**Robot rabbit pet toy: restaurant giveaway**

**Who and why**
- A restaurant chain gives one toy with each children's meal during a single campaign.
- Children aged three and over should pose it like a small robot pet and light its eyes, straight from the bag.

**What it does**
- Arms, legs, head and ears move by hand and stay where they are put. The arms go from the lap to above the shoulders; the head turns at least 25° each way.
- It stands unaided on a 5° slope in any pose with both soles flat.
- Two red starburst eyes light while the child presses a control, and go out on release. A finger of the hand that holds the body works it, with 5 N at most.
- At least 2 hours of light in all, working at first use after a year packed in cartons.

**Size, mass, cost**
- 100 to 130 mm tall with its ears up.
- Packs upright in 130 × 70 × 60 mm. It mates with nothing else.
- 55 g at most.
- Factory price: aim for US$1.00 or less.
- 1,000,000 in the year.

**Safety and use**
- EN 71-1: whatever a child can grasp takes a twist of 0.34 N m, and a pull of 90 N for ten seconds.
- The control takes a 40 N press.
- Household tools must not give access to the batteries.
- Used indoors, on tables and floors, with sticky hands; not in water.

**Look**
- A grey robot body with see-through coloured accents.

**Maker**
- A contract toy moulder with hand assembly.
- Its moulds take two side slides at most.
- It has no paint line.

---

**What the brief turns into**

The hard cases are a child's hands, not the toy's own weight. A 90 N pull sideways at a paw bends the shoulder, and the same pull at an ear levers on its hinge. A 0.34 N m twist must end on stops, because no friction joint that a child can pose will hold it. Weight asks little: about 4 mN m for both hips together when the body leans to its limit.

**Posing without motors**

1. **Every axis is moved by hand.** A motor and gears would go against the price aim and the small battery. There are seven joints: two hips (20° each way), two shoulders (40° to 147° forward from hanging), a neck (30° each way) and two ears (29° back, 34° forward).

2. **Silicone O-rings hold the pose.** Plastic rubbing on plastic costs nothing, but a few hundredths of a millimetre of moulding scatter turns it from stiff to loose. A 1 mm ring in a 0.8 mm gap is squeezed by 0.2 mm, so an error of 0.05 mm changes the squeeze by only a quarter. I estimate 75 mN m at a hip, 50 at a shoulder, 70 at the neck and 7 at an ear, all well above what weight asks.

3. **Limbs are trapped, not snapped in.** A snap ball that a worker can push in, a child can pull out. Each limb instead has a post with a disc on its end, and the torso's two halves close round the post. The shoulder post is 9 mm with an 11.4 mm disc; the hip post is 11 mm with a 14 mm disc.
   - Shoulder: 90 N at the very tip of the paw, 28.5 mm out, on a 9 mm post with a 5 mm hole (65 mm³) gives 40 MPa, plus 2 MPa of direct pull. ABS yields at about 40 MPa, so the inner foreleg halves are of polycarbonate, which yields at about 60 MPa and costs a little more.
   - Hip: 90 N at the toe's tip, 36.9 mm out, on 109 mm³ gives 30 MPa, plus 2 MPa of direct pull, against about 40 MPa for ABS.
   - Lugs behind the discs meet ribs in the torso. A lowered paw comes to rest on the hip drum.

4. **The head closes round a neck collar.** The 10 mm collar is hollow for the wires. Its flange holds the head down, and a wider half-flange meets two ribs at 30°, so the wires can't wind up.

5. **The ears turn on trunnions in the seam of the head.** A pull at the ear's very edge, 22.1 mm out from the middle of the barrel, loads the outer bearing with 90 × 26.6 / 9 = 266 N. The trunnions therefore lie 1.3 mm below the barrel's middle, which leaves up to 1.7 mm of crown over the outer one. That alone should give way at about 230 N, so a pad on the crown thickens this roof by 0.6 mm: 230 × 2.3 / 1.7 = 311 N. A pull up and inward at the ear's outer corner, 37.5 mm from the inner bearing, is worse: 90 × 37.5 / 9 = 375 N. The pad must grow to 1.5 mm (230 × 3.2 / 1.7 = 433 N), which isn't in the model yet. The pad stands beside the ear's notch and takes nothing from its swing.

**Light in a toy this small**

6. **Two LR41 button cells give 3 V.** Two AAA cells would add about 23 g and break the mass limit. A 20 mm lithium coin cell is a worse hazard if swallowed. Each lamp draws about (3 − 1.8) V / 220 Ω = 5.5 mA, so 30 mAh / 11 mA = 2.7 hours.

7. **The cells go in the head.** With their contacts they need 11.7 mm across. Only 10.3 mm is free between the limb lugs in the torso, and the lever and switch fill the space between shoulders and hips. In the head, the board is the lid of the cell box and also carries the lamps.

8. **A steady light needs no chip.** A single-sided board with two lamps and two resistors serves the price. The starbursts are 20 small pits per eye in the back of a red lens. The lamps sit about 4.7 mm behind it.

9. **A lever in the back works the light.** A button on the head would need no wires through the neck, but the hand that holds the body couldn't reach it. The lever's end moves 2 mm. Its toe bends a bronze leaf across a 0.9 mm gap, and the same leaf returns the lever, so no separate spring is needed. The ends of the slot in the back are its stops. A 40 N press at the knob's very end, 4.5 mm outside the slot, bends it with about 30 MPa.

10. **A pull strip parts the cells until first use.** The switch is open at rest, but a carton could hold the lever down for months.

**Wires through a turning neck**

One lead of two 30 AWG wires runs from a plug on the board, loops in the muzzle, and passes through a silicone sleeve in the neck to the switch. The loop is slack for turning the head and for plugging in. No wire enters a limb.

**Making a million**

There are 22 moulded pieces from 18 shapes. Both forelegs use the same two halves, which saves two moulds. Colour is in the resin, because there is no paint line.

- **Torso, head, limbs, lever, nose:** injection-moulded ABS, but polycarbonate for the inner foreleg halves. Shells and limbs have 1.8 mm walls. The torso and head part front to back, so the bearings open on the seam and need no slides. Limbs are hollow halves, since solid ones, 7 to 15 mm thick, would sink and cool slowly.
- **Inner limb halves:** two slides form the journal, which is the maker's limit.
- **Ears, caps, tail, lens:** injection-moulded polycarbonate, clear and tough.
- **Switch and cell contacts:** stamped phosphor bronze, nickel plated.
- **Pull strip:** die-cut PET film.
- **Board:** 0.8 mm FR4, black so that the starbursts stand out.
- **Bought:** two cells, two 0603 lamps, two resistors (not drawn yet), a JST SH socket and plug, the lead and sleeve, seven O-rings, and six 2.2 × 8 mm thread-forming screws with a triangular recess.

**Putting it together**

1. Weld the limb halves ultrasonically, bond in the caps, and stretch the rings on limbs and ears.
2. Solder the board, and the lead to both switch contacts, at the bench. Nothing is soldered in a shell.
3. Stake the nose and bond the lens into the head front.
4. Put the strip and cells into the head rear, then screw the board over them.
5. Screw the tail to the torso rear from inside. Clip in the switch contacts and sleeve, then lay in the lever.
6. Lay the four limbs in their half bores, add the torso front and drive two screws from behind.
7. Stretch on the neck ring, set the head rear on the collar, plug in the lead and lay in the ears. Close the face and drive two screws.

There is no service. The cells are built in for the toy's life and have no door.

**Check against the brief**

- **Height 100 to 130 mm:** met, 117 mm with the ears upright and 112 mm with them fully forward.
- **Packing 130 × 70 × 60 mm:** met, 117 × 59 × 51 mm.
- **Mass 55 g:** met by estimate at 47 g; to be weighed.
- **Arm range:** met. At 147° the paw centre is 18 mm above the shoulder axis.
- **Head 25° each way:** met with the paws down, at 30°; missed toward a raised paw, which is in the way. A shorter muzzle would crowd the lead's loop, so I ask the buyer: may the paw come down first?
- **Holding a pose:** to be tested; the ring torques are estimates.
- **Standing on 5°:** to be tested. I estimate 10° with the body leaning right back.
- **Light on press, out on release:** met. The toe's 0.93 mm of travel, and more at the leaf's tip, closes the 0.9 mm gap, and the leaf opens it again.
- **One-handed press, 5 N:** to be tested. I estimate 1.2 N to light and 3.3 N at the stop.
- **2 hours of light:** 2.7 hours by calculation; to be tested, since small cells give less at this current.
- **A year in cartons:** the strip isolates the cells; ageing is to be tested.
- **Twist and pull:** to be tested on every piece. By calculation the shoulder post sees about 42 MPa with the pull at the very tip of the paw, against a yield of about 60 MPa, and the outer ear bearing sees up to 375 N, against about 311 N: missed until its pad is thickened. A sideways pull at the head bends the split neck collar, which is still to be worked out. The weld of the polycarbonate foreleg halves to ABS is to be tested too.
- **40 N press:** the knob passes by calculation, with about 30 MPa against a yield of about 40 MPa; the slot and pivot are to be tested.
- **Battery access:** two head screws and the board screw guard the cells, and none fits a household driver. To be confirmed after the pull tests.
- **Price US$1.00:** not costed; the maker has to quote before any mould is ordered. Hand posing, shared foreleg moulds, the chipless board and the leaf that doubles as a spring serve it.
- **Grey body with see-through accents, no paint, two slides at most:** met.
- **Sticky hands:** to be tested.

**Weak spots**

- The outer ear bearing is too weak: it should give way at about 311 N, against 375 N with the worst pull. Its thicker pad must be drawn before the head's moulds are cut.
- An ABS post would bear only about 65 N at the middle of the paw as a lasting load. What the foreleg's polycarbonate post bears for long isn't known yet, and must be worked out from creep data before release.
- A raised paw must come down before the head turns toward it.
- The toy has to be lifted to move one hind leg alone.
- The lowest pit of each starburst is half hidden by the window's edge. The starbursts must shrink or move up before the lens's mould is made.

The buyer's answer about the paw must come before the head's moulds are cut.

design.py (build123d, millimetres) builds the pieces and their assembly, and ends with product, the parts list, where each made piece names the folder of its shop programs. Its other words: bodies: what moves as one, the first standing still; joins: how the copies of a body hold; joints: a tree, each at 0 in the pose drawn; loose: taken away before the rest moves; stops: copies that meet at the end of a range; springs: their two ends; cables: drawn only; order: each copy with the way it comes from, and how far; show: about six seconds of the product at work; bends: pressed aside as the other moves; yearly: how many are made in a year; spec: the ratings, loads, sizes and flows of such a product; drives: what moves each axis. Part 1 of 2:

FILE: design.py
"""Robo-Chi rabbit: a posable toy whose eyes light while the lever on its back is pushed down."""

import functools
import math

from build123d import *


# ---------------------------------------------------------------- mouldings and screws
WALL, LIMB_WALL, CAP_WALL = 1.8, 1.8, 1.2
DRAFT, RIB_DRAFT = 1, 0.6
RIB = 1.0  # thickness at the tip
LIP_H, LIP_PLAY, LIP_OUTSIDE = 0.8, 0.1, 0.9  # stepped joint between two halves
DIRECTOR_AT, DIRECTOR_W, DIRECTOR_H, DIRECTOR_FLANK = 0.3, 0.45, 0.3, 30  # the ridge that an ultrasonic weld melts
LEAD_IN, GLUE_GAP, FIT, PLAY = 0.3, 0.05, 0.1, 0.2  # FIT lies on each side of a spigot, pin or stem
RING_CORD, RING_GAP, RING_SEAT, RING_ROOM = 1, 0.8, 1.1, 1.3  # the O-ring that brakes each journal is squeezed by a fifth
SCREW_D, SCREW_L, SCREW_HEAD_D, SCREW_HEAD_H = 2.2, 8, 4.2, 1.8  # thread-forming pan heads
PILOT_D, PILOT_DEPTH, SCREW_HOLE_D, BOSS_D = 1.8, 9.4, 2.4, 4.4
WELL_D, WELL_WALL, WELL_FLOOR = 4.6, 1.1, 1.8  # the recess that sinks a screw's head

# ---------------------------------------------------------------- axes
HIP_Z, SHOULDER_Z, NECK_Z, EAR_Z = 22.5, 51, 59, 85.2  # above the table
LEG_X, ARM_X, EAR_X = 19.1, 17.2, 7.5  # seam of the hind leg, seam of the foreleg, middle of the ear's barrel
ARM_RANGE = (40.2, 147)  # forward from hanging straight down
EAR_RANGE = (-29, 34)  # forward from upright, between the ends of the notch
HIP_SWING, NECK_SWING = 20, 30  # each way
LEFT_ARM, RIGHT_ARM, LEFT_EAR, RIGHT_EAR = 43, 127, 15, 24

# ---------------------------------------------------------------- torso (origin: middle of the hip axis)
SHOULDER_H, NECK_H = SHOULDER_Z - HIP_Z, NECK_Z - HIP_Z
TORSO_X, TORSO_TOP, TORSO_BOTTOM, TORSO_EDGE = 13, NECK_H - PLAY, -11.5, 2.5
BELLY_Y, BELLY_Z, BELLY_R, BELLY_VEE = -15.5, 5.5, 79, 17  # two long curved facets meet in the centre crease
BACK_Y = 13
# A facet is given by three of its points, and is mirrored to the other side.
TORSO_FACETS = [
    ((0, 0, TORSO_TOP), (5, 0, TORSO_TOP), (0, -10, TORSO_TOP - 0.2)),  # top
    ((0, 0, TORSO_BOTTOM), (5, 0, TORSO_BOTTOM), (0, -10, TORSO_BOTTOM + 0.2)),  # underside
    ((TORSO_X, 0, 0), (TORSO_X, 0, 5), (TORSO_X - 0.2, -10, 0)),  # flank
]
BACK_FACETS = [
    ((0, BACK_Y, 0), (5, BACK_Y, 0), (0, BACK_Y, 5)),
    ((TORSO_X, 8.5, 0), (TORSO_X, 8.5, 5), (9, BACK_Y, 0)),
    ((0, 7, TORSO_TOP), (5, 7, TORSO_TOP), (0, BACK_Y, 32.5)),
]
TORSO_SCREWS = [(0, 0, SHOULDER_H), (0, -4, 5.5)]  # where the bosses of the two halves meet
COLLAR_D, COLLAR_BORE, FLANGE_R, FLANGE_T, NECK_LUG_R = 10, 6.8, 6.5, 1.5, 8.8
FLANGE_Z, FLANGE_TAPER = NECK_H + WALL + PLAY, 3
SLEEVE_BORE, SLEEVE_D, SLEEVE_L, SLEEVE_Z, SLEEVE_GRIP_D = 1.5, 2.5, 4, 34, 2.1  # the neck's floor grips the wires in a sleeve
TAIL_Z, TAIL_D, TAIL_H, TAIL_RING_H = -3.5, 11, 8.5, 2.5
TAIL_PILOT_D, TAIL_BOSS_D = 2, 5  # polycarbonate takes a wider pilot and boss than ABS

# ---------------------------------------------------------------- limb journals: post, disc, half angle of the stop lug behind the disc
FLANK, POST_WALL = 2.6, 2  # the torso's wall round each journal, and the wall of a post
DISC_X, DISC_T, RING_X = TORSO_X - FLANK - 0.25, 2.4, TORSO_X - RING_CORD / 2
LUG_L, LUG_W, STOP_T = 2.6, 3.2, 2.2
SHOULDER_JOURNAL = (9, 11.4, 180 - ARM_RANGE[1])
HIP_JOURNAL = (11, 14, 90 - HIP_SWING)

# ---------------------------------------------------------------- lever and switch, in the torso
LEVER_Y, LEVER_Z, LEVER_SWING = -3, 20.5, 5.6  # its pivot; the swing takes the knob's end down by 2
KNOB_W, KNOB_H, KNOB_OUT = 4.4, 3, 4.5
PIVOT_D, PIVOT_L, HUB_D, HUB_L = 3, 8.4, 4.4, 4.9
CHEEK_AT, CHEEK_T, CHEEK_H = 2.6, 1.2, 5.6  # the ribs of both shells that close round the pivot
TOE_T, TOE_DROP, TOE_R, TOE_RAMP = 1.6, 6.8, 1.2, 30  # the fin under the lever that presses the leaf
CLIP_T, CLIP_W, CLIP_R = 1.5, 5, 0.7  # each switch contact is a strip of this width that hangs over a rib of this thickness
CLIP_X, CLIP_Y, CLIP_Z, CLIP_L = 8.5, 6.8, 23.5, 3.6  # the clips hang clear under the shoulders' discs
FOLD_PLAY, JAW_BITE, LEG_BITE = 0.16, 0.1, 0.04  # a clip is wider than its rib at the fold, and is sprung at the rib's lower end
LEAF_T, FIXED_T, LEAF_TIP, FIXED_TIP, SWITCH_GAP, LEAF_PRELOAD = 0.3, 0.2, -4.5, -2.5, 0.9, 4
TAG_L, TAG_HOLE, TAG_HOLE_AT, PAST_HOLE = 6.8, 1, 1.2, 0.7
LEAF_Z = LEVER_Z - TOE_DROP - LEAF_T / 2

# ---------------------------------------------------------------- head (origin: on the neck axis, at the underside)
CROWN_Z, CROWN_X, CHEEK_Z, CHEEK_X, JOWL_X, HEAD_EDGE = 30, 13.3, 14.5, 17.3, 12.5, 2.2
FACE_R, FACE_CENTRE = 55, (0, 41.2, 3)
HEAD_FACETS = [
    ((0, 0, CROWN_Z), (5, 0, CROWN_Z), (0, -10, CROWN_Z - 0.3)),  # crown
    ((0, 0, 0), (5, 0, 0), (0, -10, 0.2)),  # underside
    ((CROWN_X, 0, CROWN_Z), (CHEEK_X, 0, CHEEK_Z), (CHEEK_X - 0.2, -5, CHEEK_Z)),  # temple
    ((JOWL_X, 0, 0), (CHEEK_X, 0, CHEEK_Z), (CHEEK_X - 0.2, -5, CHEEK_Z)),  # side of the jaw
]
FACE_FACETS = [
    ((12, -5.4, 30), (17.2, -3, 14.5), (12.4, -11.8, 11)),  # cheek
    ((16.4, -3.5, 12), (11.6, -12, 9), (11.8, -3.6, 0)),  # jowl
    ((11, -11.6, 6), (11, -5.2, 0), (5, -10, 0)),  # jaw
    ((0, -10.3, 0), (5, -10.3, 0), (0, -14, 5)),  # chin
]
NAPE_Y = 12.5
NAPE_FACETS = [
    ((0, NAPE_Y, 0), (5, NAPE_Y, 0), (0, NAPE_Y, 5)),
    ((0, 8, CROWN_Z), (5, 8, CROWN_Z), (0, NAPE_Y, 23)),
    ((12, 6, 30), (17, 5, 14.5), (10, NAPE_Y, 14.5)),
]
MUZZLE_ROOT, MUZZLE_TIP, MUZZLE_EDGE = (-8, 12.8, 16.4, 2), (-27, 5.7, 13.6, 4.5), 1.8  # y, half width, top, bottom
WHISKERS, WHISKER_D, WHISKER_DEPTH = (4, -16, -38), 1, 0.3  # degrees round the muzzle, from level
NOSE_W, NOSE_H, NOSE_T, NOSE_R, NOSE_GROOVE = 8.6, 6.8, 2.3, 9, 0.6
NOSTRIL_AT, NOSTRIL_L, NOSTRIL_D, NOSTRIL_DEPTH = (1.7, -1.2), 1, 1.4, 0.35
NOSE_STEM, NOSE_RIVET = (5.8, 3.2), (7.4, 4.8, 1)
NOSE_Z = (MUZZLE_TIP[2] + MUZZLE_TIP[3]) / 2
VISOR_CORNER, VISOR_ARCH, VISOR_SHOULDER, VISOR_TOP, VISOR_R = (10.6, 17.4), 19.7, (9.2, 26.9), 27.4, 2.8
VISOR_PROUD, WINDOW_Y = 0.5, -4
VISOR_SEAT, VISOR_FLANGE = 1, 1  # depth of the seat under the face, and the flange's width and thickness
VISOR_BACK = -VISOR_SEAT - GLUE_GAP - VISOR_FLANGE
EYE_X, EYE_Z, DOT_D, DOT_DEPTH = 4.3, 22.4, 0.65, 0.18
EYE_RINGS = [(1.15, 8), (2.1, 8), (3.05, 4)]  # radius and number of the dots of a starburst
EAR_H = EAR_Z - NECK_Z
NOTCH_FRONT, NOTCH_REAR = 4, 5.4
BEARING_FRONT_Z, BEARING_REAR_Z = 27.5, 22.4  # undersides of the ears' bearings
BEARING_X, BEARING_JAW = (0.7, 12.6), 1.5  # the rear's bearings reach forward under the trunnions
ROOF_RISE, ROOF_L, ROOF_EDGE = 0.6, 3, 0.6  # the pads on the crown that thicken the roofs over the ears' outer bearings

# ---------------------------------------------------------------- electrics in the head
HEAD_SCREW_X, BOARD_Y, CELL_Y, CELL_Z = 10.3, -1.8, 2.5, 13.3
HEAD_SCREWS = [(HEAD_SCREW_X, BOARD_Y, CELL_Z), (-HEAD_SCREW_X, BOARD_Y, CELL_Z)]
CELL_D, CELL_H, CELL_POLE_D = 7.9, 3.6, 5.6  # LR41, IEC 60086
CONTACT_T, CONTACT_W, CONTACT_ROOM, CONTACT_PRELOAD = 0.2, 3, 2.2, 11
TANG_W, TANG_L, TANG_HOLE = 0.85, 1.6, 1.1  # two tangs of each cell contact are soldered through the board
TANG_PITCH = CONTACT_W - TANG_W
STRIP_T, STRIP_W, STRIP_Y, STRIP_GRIP = 0.1, 6, (-0.8, 22), 9
STACK = 2 * CELL_H + STRIP_T
TANG_X = STACK / 2 + CONTACT_ROOM - CONTACT_T / 2 - FIT
BOARD_T, BOARD_Z, BOARD_LEDGE, WIRE_NOTCH = 0.8, (-8.6, 10.2), 0.9, (5, 1.5)  # the board's origin lies between the head's screws
BOARD_FIX_X, BOARD_FIX_Z, BOARD_POST_D = 8, -6.4, 2.4  # a screw in one lower corner and a peg in the other, out of sight of the window
LED_Z, LED_SIZE = EYE_Z - CELL_Z, (1.6, 0.8, 0.6)  # a 0603 chip lamp behind the middle of each eye
SOCKET_Z, SOCKET_SIZE, SOCKET_FLOOR = -0.8, (4, 2.9, 4.25), 1.3  # JST SH, two ways
PLUG_SIZE, PLUG_KEY, PLUG_PITCH, PLUG_GRIP = (3, 1.8, 5), 0.4, 1, 0.03
WIRE_D = 0.6

# ---------------------------------------------------------------- ear (origin: middle of its barrel)
BARREL_D, BARREL_L, BARREL_EDGE, BARREL_POCKET = 7.2, 7.2, 1.1, (3.6, 3)
EAR_DROP = 1.3  # the trunnions lie this far under the barrel's middle, which leaves a thick roof over them
OUTER_D, OUTER_L, OUTER_EDGE, INNER_D, INNER_L, END_PLAY = 4, 1.8, 0.2, 4.4, 1.8, 0.1  # the two trunnions
GROOVE_D, KEEPER_D, KEEPER_L = INNER_D + PLAY - 2 * RING_GAP, 3.8, 0.6  # the inner one ends in a groove for its ring
EAR_RING_X = EAR_X - BARREL_L / 2 - INNER_L - RING_ROOM / 2
# Stations from root to tip: x, z on the upper edge, x, z on the lower edge, bulge of the back.
EAR_STATIONS = [
    (-3.3, 1.2, 3.3, 1.2, 3),
    (-3.45, 5.8, 3.45, 5.6, 3),
    (-3.45, 10.8, 4.4, 9.1, 3.1),
    (-3, 15.8, 5.8, 11.9, 3.2),
    (-1.6, 20.7, 7.8, 14.5, 3.3),
    (1.3, 25.1, 10, 16.2, 3.4),
    (5.6, 28.6, 12.5, 17.5, 3.4),
    (10.8, 30.3, 15.2, 18.3, 3.4),
    (15.5, 29.8, 17.7, 18.9, 3.2),
    (19.1, 27.9, 19.8, 19.6, 2.8),
    (21.2, 25.6, 21.3, 20.7, 2),
    (22.1, 23.3, 22.1, 22.4, 0.4),
]
EAR_FRONT, EAR_SKIN = 1.3, 1.7
EAR_DISH = [(1, 0.15), (2, 0.62), (3, 0.76), (4, 0.82), (5, 0.84), (6, 0.85), (7, 0.85), (8, 0.83), (9, 0.72), (10, 0.15)]  # station, share of its width
EAR_VEIN = [(2, 0.05), (3, 0.3), (4, 0.35), (5, 0.35), (6, 0.35), (7, 0.35), (8, 0.3), (9, 0.05)]  # the raised crescent on the dish's floor
VEIN_SUNK, VEIN_RISE = 0.2, 2.4  # it starts under the floor, and rises by this much for each share of width

# ---------------------------------------------------------------- foreleg (origin: the shoulder axis on the seam; it hangs down)
DRUM_D, DRUM_IN, DRUM_OUT, DRUM_EDGE = 13.5, ARM_X - TORSO_X - 0.3, 7.2, 0.8
ARM_IN, ARM_OUT, ARM_ROOT_R, ARM_WAIST_R, ARM_EDGE = 2, 6.3, 6.6, 19, 0.7
PAW_AT, PAW_R = 21.3, 5.5
BAND_AT, BAND_R, BAND_ROOT_R, BAND_WAIST_R, BAND_W = 22.1, 6.4, 4.8, 24, 4.7
PAW_DOME_AT, PAW_RING_D, PAW_RING_H, PAW_DOME_D, PAW_DOME_H = 20.5, 8.4, 0.5, 6.6, 1.3
SHOULDER_CAP = (11.4, 1.5, 9.2)  # diameter, height, spigot
CAP_LAND, SPIGOT_L = 0.5, 2.4

# ---------------------------------------------------------------- hind leg (origin: the hip axis on the seam)
HIP_D, HIP_HALF, HIP_EDGE, HIP_BOSS_D, HIP_BOSS_H = 24, 5.3, 2, 15, 0.5
ANKLE_HALF, ANKLE_L = 3.5, 13
TOE, INSTEP = (-27.8, 9.6, 6.5), (-12, 7.4, 30)  # corners of the foot's side view: y, height, radius
HEEL = (15.5, 9.4, 5)  # the toy still stands on a slope of 10 degrees when it leans right back
FOOT_HALF, FOOT_TAPER, FOOT_EDGE, SOLE_EDGE = 7.4, 2, 3.6, 1.2
TOE_RIB_HALF, TOE_RIB_H, TOE_RIB_EDGE = 2.1, 1.4, 0.9
HIP_CAP = (18, 1.8, 16.4)
PIN_D, PIN_L, SOCKET_D = 1.5, 2, 3.6
LEG_PINS, ARM_PINS = [(-20.5, 4.3 - HIP_Z)], [(0, -PAW_AT)]  # y, z

ABOVE = (Align.CENTER, Align.CENTER, Align.MIN)


# ================================================================ shapes that several pieces share
def slope(degrees):
    return math.tan(math.radians(degrees))


def behind(facets):
    """The same facets on the other side of the seam."""
    return [[(x, -y, z) for x, y, z in facet] for facet in facets]


def planes(facets):
    """Each facet and its mirror image, as planes that face outward."""
    for facet in facets:
        for side in (1,) if facet[0][0] == 0 else (1, -1):
            a, b, c = (Vector(side * x, y, z) for x, y, z in facet)
            normal = (b - a).cross(c - a).normalized()
            yield Plane(a, z_dir=normal if normal.dot(a - Vector(0, 0, 12)) > 0 else -normal)


def across(y):
    """The sketch plane (x, z) at y; its normal points to the front."""
    return Plane.XZ.offset(-y)


def drafted(outline, plane, height, edge=0.0, angle=DRAFT):
    """Pads on a plane that narrow by their draft, with a radius round their tops."""
    pads = []
    for island in outline.faces():
        with BuildPart() as pad:
            extrude(island, height, dir=(0, 0, 1))
            draft([face for face in pad.faces() if abs(face.normal_at().Z) < 0.5], Plane.XY, angle)
            if edge:
                fillet(pad.edges().group_by(Axis.Z)[-1], edge)
        pads.append(pad.solid().moved(plane.location))
    return pads


def standing(tips, side, y, reach=18):
    """Ribs or bosses of a front (-1) or rear (1) shell: their tips, a sketch in x and z, lie at y, and they thicken toward the wall."""
    with BuildSketch() as roots:
        add(tips)
        offset(amount=reach * slope(RIB_DRAFT), kind=Kind.INTERSECTION)
    return drafted(roots.sketch, Plane((0, y + side * reach, 0), x_dir=(side, 0, 0), z_dir=(0, -side, 0)), reach, angle=RIB_DRAFT)


def circles(points, d):
    with BuildSketch() as sketch:
        with Locations(*points):
            Circle(d / 2)
    return sketch.sketch


def boxes(*spans, mirrored=False):
    """Rectangles (x0, x1, z0, z1), and their mirror images if asked."""
    with BuildSketch() as sketch:
        for x0, x1, z0, z1 in spans:
            with Locations(*[(side * (x0 + x1) / 2, (z0 + z1) / 2) for side in ((1, -1) if mirrored else (1,))]):
                Rectangle(x1 - x0, z1 - z0)
    return sketch.sketch


def lip(body, side, below=100):
    """The stepped joint of two shells: the front's lip (-1), or the rear's rebate (1) that takes it."""
    with BuildPart() as step:
        outline = section(body(-1, LIP_OUTSIDE + LIP_PLAY * (side < 0)), Plane.XZ, mode=Mode.PRIVATE)
        extrude(outline, LIP_H + PLAY * (side > 0), dir=(0, 1, 0))
        split(bisect_by=Plane.XY.offset(below + side * LIP_PLAY), keep=Keep.BOTTOM)
    return step.part


def half_bore(plane, d, side, length):
    """A bore on the seam, along the plane's normal, that also clears the lip; the plane's y points to the rear."""
    with BuildPart() as bore:
        with BuildSketch(plane):
            Circle(d / 2)
            Rectangle(d + 2 * PLAY, 2, align=(Align.CENTER, Align.MIN if side < 0 else Align.MAX))
        extrude(amount=length)
    return bore.part


def bosses(screws, d, side, past=0.0):
    """A round boss for each screw in the front (-1) or rear (1) shell, whose tip lies `past` behind where the two meet."""
    return [boss for x, y, z in screws for boss in standing(circles([(x, z)], d), side, y + past)]


def screw_wells(screws):
    """What a rear shell leaves open for its screws: a well for the head and a hole for the shank."""
    with BuildPart() as wells:
        add(bosses(screws, WELL_D, 1, WELL_FLOOR))
        with Locations(*screws):
            Cylinder(SCREW_HOLE_D / 2, WELL_FLOOR, rotation=(-90, 0, 0), align=ABOVE)
    return wells.part


def pilot_hole(depth, d=PILOT_D):
    """A pilot hole with its lead-in, from z = 0 down."""
    with BuildPart() as hole:
        with BuildSketch(Plane.XZ):
            Polygon((0, 0), (0, -depth), (d / 2 - depth * slope(RIB_DRAFT), -depth), (d / 2, -LEAD_IN), (d / 2 + LEAD_IN, 0), align=None)
        revolve(axis=Axis.Z)
    return hole.part


# ================================================================ torso
@functools.cache
def torso_body(side, inset=0.0):
    """The solid front (-1) or rear (1) of the torso, smaller all round by inset; it runs on past the seam."""
    with BuildPart() as body:
        with Locations((0, side * 10, 12)):
            Box(40, 30, 70)
        if side < 0:
            vee = slope(BELLY_VEE)
            for way in (1, -1):
                with Locations(Plane((0, BELLY_Y + BELLY_R * math.hypot(1, vee), BELLY_Z), x_dir=(-way * vee, 1, 0), z_dir=(1, way * vee, 0))):
                    Cylinder(BELLY_R - inset, 120, mode=Mode.INTERSECT)
        for plane in planes(TORSO_FACETS if side < 0 else behind(TORSO_FACETS) + BACK_FACETS):
            split(bisect_by=plane.offset(-inset), keep=Keep.BOTTOM)
        fillet([edge for edge in body.edges() if side * edge.center().Y > -4.9], TORSO_EDGE - inset)
    return body.part


def torso_openings(side):
    """The half bores for the four limbs with the seats of their rings, and the wires' way through the neck."""
    with BuildPart() as bores:
        for z, journal in ((SHOULDER_H, SHOULDER_JOURNAL), (0, HIP_JOURNAL)):
            for way in (1, -1):
                for x, d in ((DISC_X - 1, journal[0] + PLAY), (TORSO_X - RING_SEAT, journal[0] + 2 * RING_GAP)):
                    add(half_bore(Plane((way * x, 0, z), x_dir=(0, 0, -way), z_dir=(way, 0, 0)), d, side, TORSO_X + 1 - x))
        add(half_bore(Plane.XY.offset(TORSO_TOP - WALL - 1), SLEEVE_GRIP_D, side, 4))
        add(half_bore(Plane.XY.offset(TORSO_TOP - LIP_OUTSIDE / 2), COLLAR_BORE, side, 7))
    return bores.part


def flank_pads(side):
    """They thicken the wall round each journal, where the limb's drum hides the sink; the rear's stand clear of the lip."""
    shoulder, hip = (journal[1] / 2 + RIB for journal in (SHOULDER_JOURNAL, HIP_JOURNAL))
    spans = [(SHOULDER_H - shoulder, TORSO_TOP), (-hip, hip)]
    return standing(boxes(*[(TORSO_X - FLANK, TORSO_X, *span) for span in spans], mirrored=True), side, (LIP_H + PLAY) * (side > 0))


def torso_shell(side):
    """A half of the torso with its half of the neck collar; the rear's wider flange is the neck's stop lug."""
    flange_r = FLANGE_R if side < 0 else NECK_LUG_R
    collar_r, taper = COLLAR_D / 2, slope(FLANGE_TAPER)
    with BuildPart() as shell:
        add(torso_body(side))
        split(bisect_by=Plane.XZ, keep=Keep.TOP if side < 0 else Keep.BOTTOM)
        with BuildSketch(Plane.XZ):
            Polygon((0, TORSO_TOP - 1), (collar_r, TORSO_TOP - 1), (collar_r, FLANGE_Z), (flange_r, FLANGE_Z + (flange_r - collar_r) * taper),
                    (flange_r, FLANGE_Z + FLANGE_T - (flange_r - collar_r) * taper), (0, FLANGE_Z + FLANGE_T + collar_r * taper), align=None)
        revolve(axis=Axis((0, 0, 0), (0, 0, side)), revolution_arc=180)
        add(lip(torso_body, side), mode=Mode.ADD if side < 0 else Mode.SUBTRACT)
        add(torso_body(side, WALL), mode=Mode.SUBTRACT)
    return shell.part


def lever_cheeks(side):
    """Two ribs in each shell, which meet round the lever's pivot."""
    with BuildPart() as cheeks:
        add(standing(boxes((CHEEK_AT, CHEEK_AT + CHEEK_T, LEVER_Z - CHEEK_H / 2, LEVER_Z + CHEEK_H / 2), mirrored=True), side, LEVER_Y))
        with Locations((0, LEVER_Y, LEVER_Z)):
            Cylinder((PIVOT_D + PLAY) / 2, 2 * PIVOT_L, rotation=(0, 90, 0), mode=Mode.SUBTRACT)
    return cheeks.part


def make_torso_front():
    with BuildPart() as fittings:
        # The ends of these ribs stop the lugs behind the limbs' discs: a foreleg's as it rises, a hind leg's both ways.
        lug_x = DISC_X - DISC_T - LUG_L
        for z, (_, disc, _), way in ((SHOULDER_H, SHOULDER_JOURNAL, -1), (0, HIP_JOURNAL, -1), (0, HIP_JOURNAL, 1)):
            span = sorted(z + way * radius for radius in (disc / 2 - LUG_W, disc / 2))
            add(standing(boxes((lug_x, lug_x + STOP_T, *span), mirrored=True), -1, 0))
        add(lever_cheeks(-1))
        add(flank_pads(-1))
        add(bosses(TORSO_SCREWS, BOSS_D, -1))
        # These ribs keep the switch contacts from sliding off theirs.
        keeper = (CLIP_Z - CLIP_L - RIB, CLIP_Z - CLIP_L)
        add(standing(boxes((CLIP_X - CLIP_T, TORSO_X, *keeper), mirrored=True), -1, 0))
        add(drafted(boxes((CLIP_X - CLIP_T, CLIP_X + CLIP_T, *keeper), mirrored=True), Plane((0, 0, 0), x_dir=(-1, 0, 0), z_dir=(0, 1, 0)), CLIP_Y - CLIP_W / 2 - 2 * PLAY, angle=RIB_DRAFT))
        # A gusset over the upper boss, which ties down the neck's collar.
        add(standing(boxes((-RIB / 2, RIB / 2, SHOULDER_H, TORSO_TOP)), -1, -SLEEVE_D))
        add(torso_body(-1, WALL / 2), mode=Mode.INTERSECT)
    with BuildPart() as front:
        add(torso_shell(-1))
        add(fittings.part)
        add(torso_openings(-1), mode=Mode.SUBTRACT)
        with Locations(*TORSO_SCREWS):
            add(pilot_hole(PILOT_DEPTH), rotation=(-90, 0, 0), mode=Mode.SUBTRACT)
    return front.part


def make_torso_rear():
    with BuildPart() as fittings:
        add(flank_pads(1))
        add(bosses(TORSO_SCREWS, WELL_D + 2 * WELL_WALL, 1))
        add(lever_cheeks(1))
        # The ribs that the two switch contacts clip over, each with a lead-in and on a foot that stops the clip.
        with BuildSketch(mode=Mode.PRIVATE) as rib:
            with Locations((CLIP_X, CLIP_Z - CLIP_L / 2)):
                RectangleRounded(CLIP_T, CLIP_L, CLIP_R)
        with BuildPart(mode=Mode.PRIVATE) as ribs:
            add(standing(rib.sketch, 1, CLIP_Y - CLIP_W / 2))
            chamfer(ribs.faces().sort_by(Axis.Y)[0].edges(), LEAD_IN)
            mirror(about=Plane.YZ)
        add(ribs.part)
        add(standing(boxes((CLIP_X - 1, TORSO_X, CLIP_Z - 2.4, CLIP_Z - 1.2), mirrored=True), 1, CLIP_Y + CLIP_W / 2))
        add(torso_body(1, WALL / 2), mode=Mode.INTERSECT)
    with BuildPart() as rear:
        add(torso_shell(1))
        add(fittings.part)
        add(torso_openings(1), mode=Mode.SUBTRACT)
        add(screw_wells(TORSO_SCREWS), mode=Mode.SUBTRACT)
        with BuildSketch(mode=Mode.PRIVATE) as ring:  # centres the tail; the tail's web lies in its slot, so that it can't be twisted off its screw
            Circle(TAIL_D / 2 - CAP_WALL - FIT)
            Circle(TAIL_D / 2 - CAP_WALL - FIT - CAP_WALL, mode=Mode.SUBTRACT)
            Rectangle(TAIL_D, RIB + 2 * FIT, mode=Mode.SUBTRACT)
        add(drafted(ring.sketch, Plane((0, BACK_Y, TAIL_Z), x_dir=(1, 0, 0), z_dir=(0, 1, 0)), TAIL_RING_H, angle=2))
        with BuildSketch(across(BACK_Y)):
            with Locations((0, TAIL_Z)):
                Circle(SCREW_HOLE_D / 2)
            drop = (BACK_Y - LEVER_Y) * slope(LEVER_SWING)
            with Locations((0, LEVER_Z - drop / 2)):  # the ends of this slot stop the lever
                RectangleRounded(KNOB_W + 2 * PLAY, KNOB_H + drop, 0.6)
        extrude(amount=WALL, mode=Mode.SUBTRACT)
    return rear.part


def make_lever():  # origin: middle of its pivot
    reach, press = BACK_Y + KNOB_OUT - LEVER_Y, CLIP_Y - LEVER_Y
    with BuildSketch() as arm:
        with Locations((reach / 2, 0)):
            RectangleRounded(reach, KNOB_H, 1)
    with BuildSketch() as toe:  # its ramp bends the leaf down as the lever goes in
        tip, run = TOE_DROP + TOE_R * (1 / math.cos(math.radians(TOE_RAMP)) - 1), 2.5
        heel = run * slope(TOE_RAMP) - tip
        Polygon((press - 2 * run, 0), (press - run, heel), (press, -tip), (press + run, heel), (press + run, 0), align=None)
        fillet(toe.vertices().sort_by(Axis.Y)[:3], TOE_R)
    with BuildPart() as lever:
        add(drafted(arm.sketch, Plane.YZ, KNOB_W / 2, 0.8, RIB_DRAFT))
        add(drafted(toe.sketch, Plane.YZ, TOE_T / 2, 0.5, RIB_DRAFT))
        add(drafted(circles([(0, 0)], HUB_D), Plane.YZ, HUB_L / 2, angle=RIB_DRAFT))
        add(drafted(circles([(0, 0)], PIVOT_D), Plane.YZ, PIVOT_L / 2, LEAD_IN, RIB_DRAFT))
        mirror(about=Plane.YZ)
    return lever.part


def tail_body(inset=0.0):
    radius, height = TAIL_D / 2 - inset, TAIL_H - inset
    with BuildPart() as body:
        Cone(radius, radius - height * slope(2), height, align=ABOVE)
        fillet(body.edges().sort_by(Axis.Z)[-1], radius - 0.6)
    return body.part


def make_tail():
    with BuildPart() as web:
        with BuildSketch(Plane.YZ):
            Trapezoid(RIB, TAIL_H, 90 + RIB_DRAFT, align=(Align.CENTER, Align.MIN))
        extrude(amount=TAIL_D, both=True)
        add(tail_body(CAP_WALL / 2), mode=Mode.INTERSECT)
    with BuildPart() as tail:
        add(tail_body())
        add(tail_body(CAP_WALL), mode=Mode.SUBTRACT)
        add(web.part)
        Cone(TAIL_BOSS_D / 2, TAIL_BOSS_D / 2 + 0.1, TAIL_H - CAP_WALL / 2, align=ABOVE)
        add(pilot_hole(TAIL_H - 1.5, TAIL_PILOT_D), rotation=(180, 0, 0), mode=Mode.SUBTRACT)
    return tail.part


# ================================================================ head
@functools.cache
def skull_body(side, inset=0.0):
    """The solid front (-1) or rear (1) of the head without its muzzle, smaller all round by inset; it runs on past the seam."""
    with BuildPart() as body:
        with Locations((0, side * 10, 15)):
            Box(50, 26, 40)
        if side < 0:
            with Locations(FACE_CENTRE):
                Sphere(FACE_R - inset, mode=Mode.INTERSECT)
        for plane in planes(HEAD_FACETS + FACE_FACETS if side < 0 else behind(HEAD_FACETS) + NAPE_FACETS):
            split(bisect_by=plane.offset(-inset), keep=Keep.BOTTOM)
        fillet([edge for edge in body.edges() if side * edge.center().Y > -2.9], HEAD_EDGE - inset)
    return body.part


def muzzle_point(row, degrees):
    y, half, top, bottom = row
    return Vector(half * math.cos(math.radians(degrees)), y, (top + bottom) / 2 + (top - bottom) / 2 * math.sin(math.radians(degrees)))


@functools.cache
def muzzle_body(inset=0.0):
    """An oval cone with a round tip, smaller all round by inset; its outside has three whisker grooves on each cheek."""
    with BuildPart() as body:
        for y, half, top, bottom in (MUZZLE_ROOT, MUZZLE_TIP):
            with BuildSketch(across(y + inset)):
                with Locations((0, (top + bottom) / 2)):
                    Ellipse(half - inset * 0.75, (top - bottom) / 2 - inset * 0.9)
        loft(ruled=True)
        fillet(body.faces().sort_by(Axis.Y)[0].edges(), max(MUZZLE_EDGE - inset, 0.4))
        for angle in WHISKERS if not inset else ():
            for degrees in (angle, 180 - angle):
                root, tip = muzzle_point(MUZZLE_ROOT, degrees), muzzle_point(MUZZLE_TIP, degrees)
                out = (tip - root).cross(muzzle_point(MUZZLE_TIP, degrees + 1) - tip).normalized()
                out *= math.copysign(WHISKER_D / 2 - WHISKER_DEPTH, out.X * tip.X)
                with Locations(Plane((root + tip) / 2 + out, z_dir=tip - root)):
                    Cylinder(WHISKER_D / 2, (tip - root).length + 2, mode=Mode.SUBTRACT)
    return body.part


def visor_outline(inset=0.0):
    """The window as seen from the front: an arched trapezoid."""
    (x0, z0), (x1, z1) = VISOR_CORNER, VISOR_SHOULDER
    with BuildSketch() as outline:
        with BuildLine():
            ThreePointArc((-x0, z0), (0, VISOR_ARCH), (x0, z0))
            SagittaArc((x0, z0), (x1, z1), -0.2)
            ThreePointArc((x1, z1), (0, VISOR_TOP), (-x1, z1))
            SagittaArc((-x1, z1), (-x0, z0), -0.2)
        make_face()
        if inset:
            offset(amount=-inset, kind=Kind.INTERSECTION)
        fillet(outline.vertices().sort_by(Axis.Y)[-2:], VISOR_R - inset)
        fillet(outline.vertices().sort_by(Axis.Y)[:2], 0.6)
    return outline.sketch


def visor_flange(play=0.0):
    """The flange round the visor's sides and lower edge, as seen from the front."""
    with BuildSketch() as flange:
        add(visor_outline(-VISOR_FLANGE - play))
        add(boxes((-VISOR_CORNER[0] - play, VISOR_CORNER[0] + play, VISOR_CORNER[1] - 0.6 - play, VISOR_TOP - 1.2 + play)), mode=Mode.INTERSECT)
    return flange.sketch


def head_openings(side):
    """The notches for the ears' barrels, and the half bore for the neck collar with the seat of its ring."""
    inner, outer, under = EAR_X - BARREL_L / 2 - END_PLAY, EAR_X + BARREL_L / 2 + END_PLAY, EAR_H + EAR_DROP - BARREL_D / 2 - 2 * PLAY
    with BuildPart() as openings:
        add(drafted(boxes((inner, outer, under, CROWN_Z + 2), mirrored=True), Plane((0, 0, 0), x_dir=(-side, 0, 0), z_dir=(0, side, 0)),
                    NOTCH_FRONT if side < 0 else NOTCH_REAR, angle=RIB_DRAFT))
        if side < 0:  # room under the crown for a barrel that has swung forward
            with Locations((EAR_X, 0, EAR_H), (-EAR_X, 0, EAR_H)), Locations(Rot(EAR_RANGE[1], 0, 0) * Pos(0, 0, EAR_DROP)):
                Cylinder(BARREL_D / 2 + PLAY, BARREL_L + END_PLAY, rotation=(0, 90, 0))
        add(half_bore(Plane.XY.offset(-2), COLLAR_D + PLAY, side, WALL + 2.5))
        add(half_bore(Plane.XY.offset(-2), COLLAR_D + 2 * RING_GAP, side, RING_SEAT + 2))
    return openings.part


def ear_roofs(side):
    """A pad on the crown over each ear's outer bearing; the ear's notch trims its inner side."""
    inner, outer = EAR_X + BARREL_L / 2 - ROOF_EDGE, EAR_X + BARREL_L / 2 + OUTER_L + END_PLAY
    x, low, high = (inner + outer) / 2, CROWN_Z - 1, CROWN_Z + ROOF_RISE
    with BuildSketch() as pads:
        with Locations((x, (low + high) / 2), (-x, (low + high) / 2)):
            RectangleRounded(outer - inner, high - low, ROOF_EDGE)
    return drafted(pads.sketch, Plane((0, 0, 0), x_dir=(-side, 0, 0), z_dir=(0, side, 0)), ROOF_L, 0.4)


def trunnion_bores():
    with BuildPart() as bores:
        with Locations((0, 0, EAR_H)):
            Cylinder((OUTER_D + PLAY) / 2, 2 * (EAR_X + OUTER_L + END_PLAY) + BARREL_L, rotation=(0, 90, 0))
            chamfer(bores.edges().filter_by(GeomType.CIRCLE), LEAD_IN)
            Cylinder((INNER_D + PLAY) / 2, 2 * EAR_X, rotation=(0, 90, 0))
    return bores.part


def make_head_front():
    inner, outer = EAR_X - BARREL_L / 2, EAR_X + BARREL_L / 2
    with BuildPart() as fittings:
        add(bosses(HEAD_SCREWS, BOSS_D, -1))
        # A rib beside each boss keeps the board's ends on the rear's bosses.
        add(standing(boxes((HEAD_SCREW_X - BOSS_D / 2 - BOARD_LEDGE, HEAD_SCREW_X, CELL_Z - RIB / 2, CELL_Z + RIB / 2), mirrored=True), -1, BOARD_Y - BOARD_T - FIT))
        add(standing(boxes((-inner, inner, BEARING_FRONT_Z, CROWN_Z), (outer, CHEEK_X, EAR_H - OUTER_D / 2 + FIT, CROWN_Z), mirrored=True), -1, 0))
        # The ends of these two ribs stop the lug on the neck collar.
        with BuildPart(mode=Mode.PRIVATE) as stops:
            add(standing(boxes((5.9, 7.6, 0, FLANGE_Z + FLANGE_T - NECK_H), mirrored=True), -1, 0))
            for side in (1, -1):
                split(bisect_by=Plane((0, 0, 0), z_dir=(side * slope(NECK_SWING), 1, 0)), keep=Keep.BOTTOM)
        add(stops.part)
        add(skull_body(-1, WALL / 2) + muzzle_body(WALL / 2), mode=Mode.INTERSECT)
    with BuildPart() as front:
        add(skull_body(-1))
        split(bisect_by=Plane.XZ, keep=Keep.TOP)
        add(muzzle_body())
        add(lip(skull_body, -1, BEARING_REAR_Z - PLAY))
        add(skull_body(-1, WALL), mode=Mode.SUBTRACT)
        add(muzzle_body(WALL), mode=Mode.SUBTRACT)
        add(drafted(visor_outline(), across(WINDOW_Y), 10), mode=Mode.SUBTRACT)
        add(on_face(visor_flange(FIT), -WALL - 1, -VISOR_SEAT), mode=Mode.SUBTRACT)
        with BuildSketch(across(MUZZLE_TIP[0] + WALL)):
            with Locations((0, NOSE_Z)):
                SlotOverall(NOSE_STEM[0] + 2 * FIT, NOSE_STEM[1] + 2 * FIT)
        extrude(amount=WALL, mode=Mode.SUBTRACT)
        add(fittings.part)
        add(ear_roofs(-1))
        add(head_openings(-1), mode=Mode.SUBTRACT)
        add(trunnion_bores(), mode=Mode.SUBTRACT)
        with Locations(*HEAD_SCREWS):
            add(pilot_hole(PILOT_DEPTH + BOARD_Y), rotation=(-90, 0, 0), mode=Mode.SUBTRACT)
    return front.part


def cell_box():
    """Walls round the two cells, with a saddle under each cell and a channel at each end for a contact. The board is its lid."""
    x, z, end, channel = STACK / 2 + 0.3, CELL_D / 2 + 0.25, STACK / 2 + CONTACT_ROOM, CONTACT_W / 2 + 0.3
    with BuildSketch() as walls:
        with Locations((0, CELL_Z)):
            Rectangle(2 * (x + RIB), 2 * (z + RIB))
            Rectangle(2 * HEAD_SCREW_X - WELL_D, 2 * (channel + RIB))
    with BuildSketch() as room:
        with Locations((0, CELL_Z)):
            Rectangle(2 * x, 2 * z)
            Rectangle(2 * end, 2 * channel)
    with BuildPart() as saddles:
        add(standing(boxes((STACK / 4 - RIB / 2, STACK / 4 + RIB / 2, CELL_Z - z, CELL_Z + z), mirrored=True), 1, CELL_Y + CELL_D / 4))
        with Locations((0, CELL_Y, CELL_Z)):
            Cylinder(CELL_D / 2 + FIT, STACK, rotation=(0, 90, 0), mode=Mode.SUBTRACT)
    with BuildPart() as box:
        add(standing(walls.sketch, 1, BOARD_Y))
        add(drafted(room.sketch, Plane((0, BOARD_Y, 0), x_dir=(-1, 0, 0), z_dir=(0, 1, 0)), 20, angle=RIB_DRAFT), mode=Mode.SUBTRACT)
        add(saddles.part)
    return box.part


def make_head_rear():
    inner, outer = EAR_X - BARREL_L / 2, EAR_X + BARREL_L / 2
    screw, peg = ((side * BOARD_FIX_X, BOARD_Y, CELL_Z + BOARD_FIX_Z) for side in (1, -1))
    with BuildPart() as fittings:
        add(cell_box())
        add(bosses(HEAD_SCREWS, WELL_D + 2 * WELL_WALL, 1))
        add(bosses([screw], BOSS_D, 1))
        add(bosses([peg], BOARD_POST_D, 1))
        add(drafted(circles([peg[::2]], PIN_D), across(BOARD_Y), PIN_L, LEAD_IN))
        add(standing(boxes((BEARING_X[0], inner, BEARING_REAR_Z, CROWN_Z), (outer, CHEEK_X, BEARING_REAR_Z, CROWN_Z), mirrored=True), 1, 0))
        under = [EAR_H - (d + PLAY) / 2 - 0.05 for d in (INNER_D, OUTER_D)]
        jaws = boxes((BEARING_X[0], inner - END_PLAY, BEARING_REAR_Z, under[0]), (outer + END_PLAY, BEARING_X[1], BEARING_REAR_Z, under[1]), mirrored=True)
        add(drafted(jaws, Plane.XZ, BEARING_JAW))
        add(skull_body(1, WALL / 2), mode=Mode.INTERSECT)
    with BuildPart() as rear:
        add(skull_body(1))
        split(bisect_by=Plane.XZ, keep=Keep.BOTTOM)
        add(lip(skull_body, 1, BEARING_REAR_Z - PLAY), mode=Mode.SUBTRACT)
        add(skull_body(1, WALL), mode=Mode.SUBTRACT)
        add(fittings.part)
        add(ear_roofs(1))
        add(head_openings(1), mode=Mode.SUBTRACT)
        add(trunnion_bores(), mode=Mode.SUBTRACT)
        add(screw_wells(HEAD_SCREWS), mode=Mode.SUBTRACT)
        with Locations(screw):
            add(pilot_hole(NAPE_Y - WALL - BOARD_Y - 2), rotation=(90, 0, 0), mode=Mode.SUBTRACT)
        with BuildSketch(across(NAPE_Y)):  # the slit for the pull strip
            with Locations((0, CELL_Z)):
                SlotOverall(STRIP_W + 1.2, 1, rotation=90)
        extrude(amount=WALL, mode=Mode.SUBTRACT)
    return rear.part


def on_face(outline, low, high):
    """A slab of the face's curve under a front view's outline, from low to high above the face, with the window's draft."""
    with BuildPart() as slab:
        add(drafted(outline, across(WINDOW_Y), 10))
        with Locations(FACE_CENTRE):
            Sphere(FACE_R + high, mode=Mode.INTERSECT)
            Sphere(FACE_R + low, mode=Mode.SUBTRACT)
    return slab.part


def face_plane(x, z, level):
    """The plane that touches the face's curve, at level above it, at this place of the front view."""
    centre = Vector(FACE_CENTRE)
    out = Vector(x, -math.sqrt((FACE_R + level) ** 2 - x**2 - (z - centre.Z) ** 2), z - centre.Z)
    return Plane(centre + out, z_dir=out)


def make_visor():  # origin: the head's
    """A red lens. Each eye is a starburst of pits in its back, which catch the lamp's light; the lowest lies half behind the window's edge."""
    pit_r = (DOT_D**2 / 4 + DOT_DEPTH**2) / (2 * DOT_DEPTH)
    with BuildPart() as visor:
        add(on_face(visor_outline(0.1), VISOR_BACK, VISOR_PROUD))
        fillet(visor.faces().filter_by(GeomType.SPHERE).sort_by(Axis.Y)[0].edges(), 0.4)
        add(on_face(visor_flange(), VISOR_BACK, VISOR_BACK + VISOR_FLANGE))  # bonded behind the window
        dots = [Vector(side * EYE_X, EYE_Z) + Vector(radius, 0).rotate(Axis.Z, 360 * k / count) for side in (1, -1) for radius, count in EYE_RINGS for k in range(count)]
        with Locations(*[face_plane(dot.X, dot.Y, VISOR_BACK).offset(DOT_DEPTH - pit_r) for dot in dots]):
            Sphere(pit_r, mode=Mode.SUBTRACT)
    return visor.part


def make_nose(staked=True):  # origin: middle of its seat; z points forward
    with BuildPart() as nose:
        with BuildSketch():
            Ellipse(NOSE_W / 2, NOSE_H / 2)
        extrude(amount=NOSE_T + 1)
        with Locations((0, 0, NOSE_T - NOSE_R)):
            Sphere(NOSE_R, rotation=(90, 0, 0), mode=Mode.INTERSECT)
        fillet(nose.faces().filter_by(GeomType.SPHERE)[0].edges(), 1)
        with Locations((0, 0, NOSE_T - NOSE_R)):  # the cleft
            Torus(NOSE_R + 0.08, NOSE_GROOVE / 2, rotation=(0, 90, 90), mode=Mode.SUBTRACT)
        with BuildPart(mode=Mode.PRIVATE) as nostril:
            with BuildSketch():
                SlotOverall(NOSTRIL_L + NOSTRIL_D, NOSTRIL_D)
                split(bisect_by=Plane.XZ)
            revolve(axis=Axis.X)
        for side in (1, -1):
            x, y = side * NOSTRIL_AT[0], NOSTRIL_AT[1]
            out = Vector(x, y, math.sqrt(NOSE_R**2 - x**2 - y**2))
            with Locations(Plane(out + (0, 0, NOSE_T - NOSE_R), x_dir=(out.Z, 0, -x), z_dir=out).offset(NOSTRIL_D / 2 - NOSTRIL_DEPTH)):
                add(nostril.part, mode=Mode.SUBTRACT)
        # The oval stem is keyed in the muzzle's tip and staked over inside
        with BuildSketch() as stem:
            SlotOverall(*NOSE_STEM)
        extrude(amount=-WALL)
        with BuildSketch(Plane.XY.offset(-WALL)) as rivet:
            SlotOverall(*(NOSE_RIVET[:2] if staked else NOSE_STEM))
        head = (NOSE_RIVET[0] - NOSE_RIVET[1]) * NOSE_RIVET[1] + math.pi * NOSE_RIVET[1] ** 2 / 4
        extrude(amount=-NOSE_RIVET[2] * head / rivet.sketch.area)
    return nose.part


# ================================================================ ears
def ear_section(station, share, y, front, back):
    """The outline across the ear at a station: share of its width, widest at y, with a flat, full front and an oval back of these heights."""
    upper, lower = Vector(station[0], y, station[1]), Vector(station[2], y, station[3])
    middle, half = (upper + lower) / 2, (upper - lower) / 2 * share
    full = [(1, 0), (0.99, -1.07), (0.7, -1.07), (-0.7, -1.07), (-0.99, -1.07), (-1, 0)]
    oval = [(-1, 0), (-0.97, 4 / 3), (0.97, 4 / 3), (1, 0)]
    return Wire([Edge.make_bezier(*[middle + half * u + Vector(0, v * height, 0) for u, v in poles]) for poles, height in ((full, front), (oval, back))])


def ear_blade():
    return Solid.make_loft([ear_section(station, 1, 0, min(EAR_FRONT, 0.7 * station[4]), station[4]) for station in EAR_STATIONS])


DISH_Y = -EAR_FRONT - 1
DISH_DEPTH = {k: (EAR_STATIONS[k][4] - EAR_SKIN - DISH_Y) * min(1, 0.1 + share * 1.2) for k, share in EAR_DISH}


def ear_dish():
    return Solid.make_loft([ear_section(EAR_STATIONS[k], share, DISH_Y, 1, DISH_DEPTH[k]) for k, share in EAR_DISH])


def ear_vein():
    return Solid.make_loft([ear_section(EAR_STATIONS[k], share, DISH_Y + DISH_DEPTH[k] + VEIN_SUNK, VEIN_RISE * share, VEIN_SUNK) for k, share in EAR_VEIN])


def make_left_ear():
    with BuildPart() as barrel:
        Cylinder(BARREL_D / 2, BARREL_L, rotation=(0, 90, 0))
        fillet(barrel.edges().filter_by(GeomType.CIRCLE), BARREL_EDGE)
        with BuildSketch(Plane.XY.offset(-EAR_DROP)):  # the trunnions
            end, step, outer, inner = BARREL_L / 2 + OUTER_L, -BARREL_L / 2 - INNER_L, OUTER_D / 2, INNER_D / 2
            neck, tip = step - RING_ROOM, step - RING_ROOM - KEEPER_L
            Polygon((end, 0), (end, outer - OUTER_EDGE), (end - OUTER_EDGE, outer), (0, outer), (0, inner), (step, inner), (step, GROOVE_D / 2), (neck, GROOVE_D / 2),
                    (neck, KEEPER_D / 2), (tip + LEAD_IN, KEEPER_D / 2), (tip, KEEPER_D / 2 - LEAD_IN), (tip, 0), align=None)
        revolve(axis=Axis((0, 0, -EAR_DROP), (1, 0, 0)))
    with BuildPart() as ear:
        add(ear_blade())
        add(ear_dish(), mode=Mode.SUBTRACT)
        add(ear_vein())
        add(barrel.part)
        with BuildSketch(mode=Mode.PRIVATE) as pocket:  # cores the barrel from behind
            with Locations((0, -EAR_DROP / 2)):
                RectangleRounded(*BARREL_POCKET, 0.8)
        add(standing(pocket.sketch, 1, CAP_WALL * 1.5 - BARREL_D / 2, BARREL_D), mode=Mode.SUBTRACT)
    return ear.part


def make_right_ear():
    with BuildPart() as ear:
        add(mirror(make_left_ear(), Plane.YZ, mode=Mode.PRIVATE))
    return ear.part


# ================================================================ limbs: each half stands on its seam, x = 0, and is drawn along +x
def bone(root_r, end_r, length, waist_r, inset=0.0):
    """Two circles, the second one length below the first, joined by a hollow arc on each side."""
    a, b = root_r + waist_r, end_r + waist_r
    down = (a * a - b * b + length**2) / (2 * length)
    centre, end = Vector(math.sqrt(a * a - down**2), -down), Vector(0, -length)
    first, second = centre * (root_r - inset) / a, end + (centre - end) * (end_r - inset) / b
    with BuildSketch() as outline:
        with BuildLine():
            waist = (centre.X - waist_r - inset, centre.Y)
            ThreePointArc(first, (0, root_r - inset), (-first.X, first.Y))
            ThreePointArc((-first.X, first.Y), (-waist[0], waist[1]), (-second.X, second.Y))
            ThreePointArc((-second.X, second.Y), (0, -length - end_r + inset), second)
            ThreePointArc(second, waist, first)
        make_face()
    return outline.sketch


def limb_lip(outlines, inner):
    """The stepped joint of a limb: the inner half's lip, or the outer half's rebate that takes it."""
    with BuildPart() as step:
        with BuildSketch(Plane.YZ):
            add(outlines(LIP_OUTSIDE + LIP_PLAY * inner))
        extrude(amount=-LIP_H if inner else LIP_H + LIP_PLAY)
    return step.part


def energy_director(outlines):
    """The ridge all round the inner half's land. The ultrasonic weld melts it into the outer half's land, until the two lands meet."""
    with BuildPart() as ridge:
        for inset, flank, mode in ((DIRECTOR_AT, DIRECTOR_FLANK, Mode.ADD), (DIRECTOR_AT + DIRECTOR_W, -DIRECTOR_FLANK, Mode.SUBTRACT)):
            for outline in outlines(inset):
                add(drafted(outline, Plane.YZ, DIRECTOR_H, angle=flank), mode=mode)
        mirror(about=Plane.YZ, mode=Mode.REPLACE)
    return ridge.part


def limb_pins(points, inner, length):
    """Pins on the inner half, and the sockets of the outer half that they enter."""
    with BuildPart() as pins:
        with Locations(*[Plane.YZ * Pos(*point) for point in points]):
            Cone(SOCKET_D / 2, SOCKET_D / 2 + length * slope(RIB_DRAFT), length, align=ABOVE)
            if inner:
                with BuildPart(mode=Mode.PRIVATE) as pin:
                    Cylinder(PIN_D / 2, PIN_L, align=ABOVE)
                    chamfer(pin.edges().sort_by(Axis.Z)[-1], LEAD_IN)
                add(pin.part, rotation=(180, 0, 0))
            else:
                Cylinder(PIN_D / 2 + FIT, length - LIMB_WALL / 2, align=ABOVE, mode=Mode.SUBTRACT)
                Cone(PIN_D / 2 + LEAD_IN, PIN_D / 2, LEAD_IN, align=ABOVE, mode=Mode.SUBTRACT)
    return pins.part


def journal(sizes, face, seam_x, lug_angle):
    """The post that turns in the torso's wall, a step that keeps its ring in the seat, the disc behind the wall, and behind that a lug that points lug_angle up from the rear."""
    post_d, disc_d, lug_half = sizes
    with BuildPart() as post:
        add(drafted(circles([(0, 0)], disc_d), Plane.YZ.offset(seam_x - DISC_X), DISC_T))
        with BuildSketch(mode=Mode.PRIVATE) as lug:
            Circle(disc_d / 2 - FIT)
            Circle(disc_d / 2 - LUG_W, mode=Mode.SUBTRACT)
            Polygon((0, 0), *[tuple(Vector(disc_d, 0).rotate(Axis.Z, lug_angle + k * lug_half / 2))[:2] for k in range(-2, 3)], align=None, mode=Mode.INTERSECT)
        add(drafted(lug.sketch, Plane.YZ.offset(seam_x - DISC_X + DISC_T), LUG_L, angle=RIB_DRAFT))
        with BuildSketch(Plane.YZ.offset(face)):
            Circle(post_d / 2)
        extrude(amount=seam_x - DISC_X - face)
        with BuildSketch(Plane.YZ.offset(face)):
            Circle(post_d / 2 + RING_GAP - PLAY)
        extrude(amount=seam_x - (TORSO_X - RING_SEAT + RING_ROOM) - face)
    return post.part


def journal_core(sizes, seam_x):
    """The hole that hollows a post from inside the limb."""
    with BuildPart() as hole:
        add(drafted(circles([(0, 0)], sizes[0] - 2 * POST_WALL), Plane.YZ, seam_x - DISC_X + DISC_T - CAP_WALL, 0.5))
    return hole.part


def foreleg_outlines(inset):
    return [circles([(0, 0)], DRUM_D - 2 * inset), bone(ARM_ROOT_R, PAW_R, PAW_AT, ARM_WAIST_R, inset)]


def foreleg_body(inner, inset=0.0):
    """Shoulder drum and arm of one half, smaller all round by inset; a smaller one runs on past the seam."""
    start = -1 if inset else 0
    with BuildPart() as body:
        for outline, height, edge in zip(foreleg_outlines(inset), (DRUM_IN, ARM_IN) if inner else (DRUM_OUT, ARM_OUT), (DRUM_EDGE, ARM_EDGE)):
            add(drafted(outline, Plane.YZ.offset(start), height - inset - start, 0.4 if inset else edge))
    return body.part

def dome(d, height):
    with BuildPart() as body:
        with BuildSketch(Plane.XZ):
            with BuildLine():
                Polyline((0, height), (0, 0), (d / 2, 0))
                TangentArc((0, height), (d / 2, 0), tangent=(1, 0))
            make_face()
        revolve(axis=Axis.Z)
    return body.part


def make_foreleg_outer():
    with BuildPart() as half:
        add(foreleg_body(False))
        add(drafted(bone(BAND_ROOT_R, BAND_R, BAND_AT, BAND_WAIST_R), Plane.YZ, BAND_W, 0.4))
        add(drafted(circles([(0, -PAW_DOME_AT)], PAW_RING_D), Plane.YZ.offset(ARM_OUT), PAW_RING_H, 0.3))
        with Locations(Plane.YZ * Pos(0, -PAW_DOME_AT, ARM_OUT + PAW_RING_H)):
            add(dome(PAW_DOME_D, PAW_DOME_H))
        add(limb_lip(foreleg_outlines, False), mode=Mode.SUBTRACT)
        add(foreleg_body(False, LIMB_WALL), mode=Mode.SUBTRACT)
        add(limb_pins(ARM_PINS, False, ARM_OUT - LIMB_WALL / 2))
        with BuildSketch(Plane.YZ):
            Circle(SHOULDER_CAP[2] / 2 + FIT)
        extrude(amount=DRUM_OUT, mode=Mode.SUBTRACT)
    return half.part


def make_foreleg_inner():
    with BuildPart() as half:
        add(foreleg_body(True))
        add(limb_lip(foreleg_outlines, True))
        add(energy_director(foreleg_outlines))
        add(journal(SHOULDER_JOURNAL, DRUM_IN, ARM_X, 90))
        add(foreleg_body(True, LIMB_WALL), mode=Mode.SUBTRACT)
        add(journal_core(SHOULDER_JOURNAL, ARM_X), mode=Mode.SUBTRACT)
        add(limb_pins(ARM_PINS, True, ARM_IN - LIMB_WALL / 2))
    return half.part


def foot_outline(inset, sole, heel=None):
    """The foot from the side, down to `sole` above the table."""
    with BuildSketch() as outline:
        corners = [(y, height - HIP_Z) for y, height, _ in (HEEL, INSTEP, TOE)]
        Polygon((TOE[0], -HIP_Z - 8), (HEEL[0], -HIP_Z - 8), *corners, align=None)
        for corner, (_, _, radius) in zip(corners, (HEEL, INSTEP, TOE)):
            fillet(outline.vertices().sort_by_distance(corner)[0], radius)
        if inset:
            offset(amount=-inset, kind=Kind.INTERSECTION)
        add(boxes((TOE[0] - 5, HEEL[0] + 5 if heel is None else heel, sole - HIP_Z, 0)), mode=Mode.INTERSECT)
    return outline.sketch


def leg_outlines(inset):
    ankle = boxes((inset - ANKLE_L / 2, ANKLE_L / 2 - inset, 5 - HIP_Z, -5))
    return [circles([(0, 0)], HIP_D - 2 * inset), ankle, foot_outline(inset, inset)]


def sole_plane(inset=0.0):
    return Plane((0, 0, inset - HIP_Z), z_dir=(-slope(RIB_DRAFT), 0, 1))


@functools.cache
def leg_body(inset=0.0):
    """Hip drum, ankle and foot of one half, smaller all round by inset; a smaller one runs on past the seam."""
    start = -1 if inset else 0
    hip, ankle, _ = leg_outlines(inset)
    with BuildPart() as foot:
        add(drafted(foot_outline(inset, -5), Plane.YZ.offset(start), 10))
        side = Plane((FOOT_HALF - inset, TOE[0], 0), z_dir=(1, slope(FOOT_TAPER), 0))
        split(bisect_by=side, keep=Keep.BOTTOM)
        fillet(foot.faces().sort_by(Axis.X)[-1].edges().sort_by(Axis.Z)[1:], FOOT_EDGE - inset)
        split(bisect_by=sole_plane(inset), keep=Keep.TOP)
        if not inset:
            fillet(foot.faces().sort_by(Axis.Z)[0].edges().sort_by(Axis.X)[1:], SOLE_EDGE)
    with BuildPart() as body:
        add(foot.part)
        add(drafted(hip, Plane.YZ.offset(start), HIP_HALF - inset - start, HIP_EDGE - inset))
        add(drafted(ankle, Plane.YZ.offset(start), ANKLE_HALF - inset - start, 0.4))
    return body.part


@functools.cache
def leg_half(inner):
    with BuildPart() as rib:  # the middle toe
        add(drafted(foot_outline(-TOE_RIB_H, -5, 0.5 - ANKLE_L / 2), Plane.YZ, TOE_RIB_HALF, TOE_RIB_EDGE))
        split(bisect_by=sole_plane(), keep=Keep.TOP)
    with BuildPart() as half:
        add(leg_body())
        add(rib.part)
        add(limb_lip(leg_outlines, inner), mode=Mode.ADD if inner else Mode.SUBTRACT)
        if inner:
            add(energy_director(leg_outlines))
            add(drafted(circles([(0, 0)], HIP_BOSS_D), Plane.YZ.offset(HIP_HALF - 1), HIP_BOSS_H + 1, 0.3))
            add(journal(HIP_JOURNAL, HIP_HALF + HIP_BOSS_H, LEG_X, 0))
            add(journal_core(HIP_JOURNAL, LEG_X), mode=Mode.SUBTRACT)
        else:
            with BuildSketch(Plane.YZ):
                Circle(HIP_CAP[2] / 2 + FIT)
            extrude(amount=HIP_HALF, mode=Mode.SUBTRACT)
        add(leg_body(LIMB_WALL), mode=Mode.SUBTRACT)
        add(limb_pins(LEG_PINS, inner, FOOT_HALF - 1))
    return half.part


def make_left_leg_outer():
    with BuildPart() as half:
        add(leg_half(False))
    return half.part


def make_left_leg_inner():
    with BuildPart() as half:
        add(mirror(leg_half(True), Plane.YZ, mode=Mode.PRIVATE))
    return half.part


def make_right_leg_outer():
    with BuildPart() as half:
        add(mirror(leg_half(False), Plane.YZ, mode=Mode.PRIVATE))
    return half.part


def make_right_leg_inner():
    with BuildPart() as half:
        add(leg_half(True))
    return half.part


def cap(d, height, spigot_d):
    """A shallow dome on a hollow spigot, which is bonded into the drum."""
    outer, inner, rise = spigot_d / 2, spigot_d / 2 - CAP_WALL, height - CAP_LAND
    with BuildPart() as body:
        with BuildSketch(Plane.XZ):
            with BuildLine():
                TangentArc((0, height), (d / 2, CAP_LAND), tangent=(1, 0))
                under = TangentArc((0, height - CAP_WALL), (inner, height - CAP_WALL - rise * (2 * inner / d) ** 2), tangent=(1, 0))
                Polyline((d / 2, CAP_LAND), (d / 2, 0), (outer, 0), (outer, LEAD_IN - SPIGOT_L), (outer - LEAD_IN, -SPIGOT_L), (inner, -SPIGOT_L), under @ 1)
                Line((0, height - CAP_WALL), (0, height))
            make_face()
        revolve(axis=Axis.Z)
    return body.part


def make_shoulder_cap():
    return cap(*SHOULDER_CAP)


def make_hip_cap():
    return cap(*HIP_CAP)


# ================================================================ electrics
def switch_line(arm_z, tip, thickness):
    """A switch contact's middle line (x, z) from its solder tag, over the rib's top at the origin, down and along its arm."""
    half, top = (CLIP_T + thickness) / 2, thickness / 2
    jaw, leg, lean = half + FOLD_PLAY, LEG_BITE - half, (FOLD_PLAY + JAW_BITE) / (CLIP_L - CLIP_R + top)
    return [(jaw - lean * (TAG_L + top), -TAG_L), (jaw, top), (leg, top), (leg, arm_z - CLIP_Z), (tip - CLIP_X, arm_z - CLIP_Z)]


LEAF_LINE = switch_line(LEAF_Z, LEAF_TIP, LEAF_T)
FIXED_LINE = switch_line(LEAF_Z - (LEAF_T + FIXED_T) / 2 - SWITCH_GAP, -FIXED_TIP, FIXED_T)
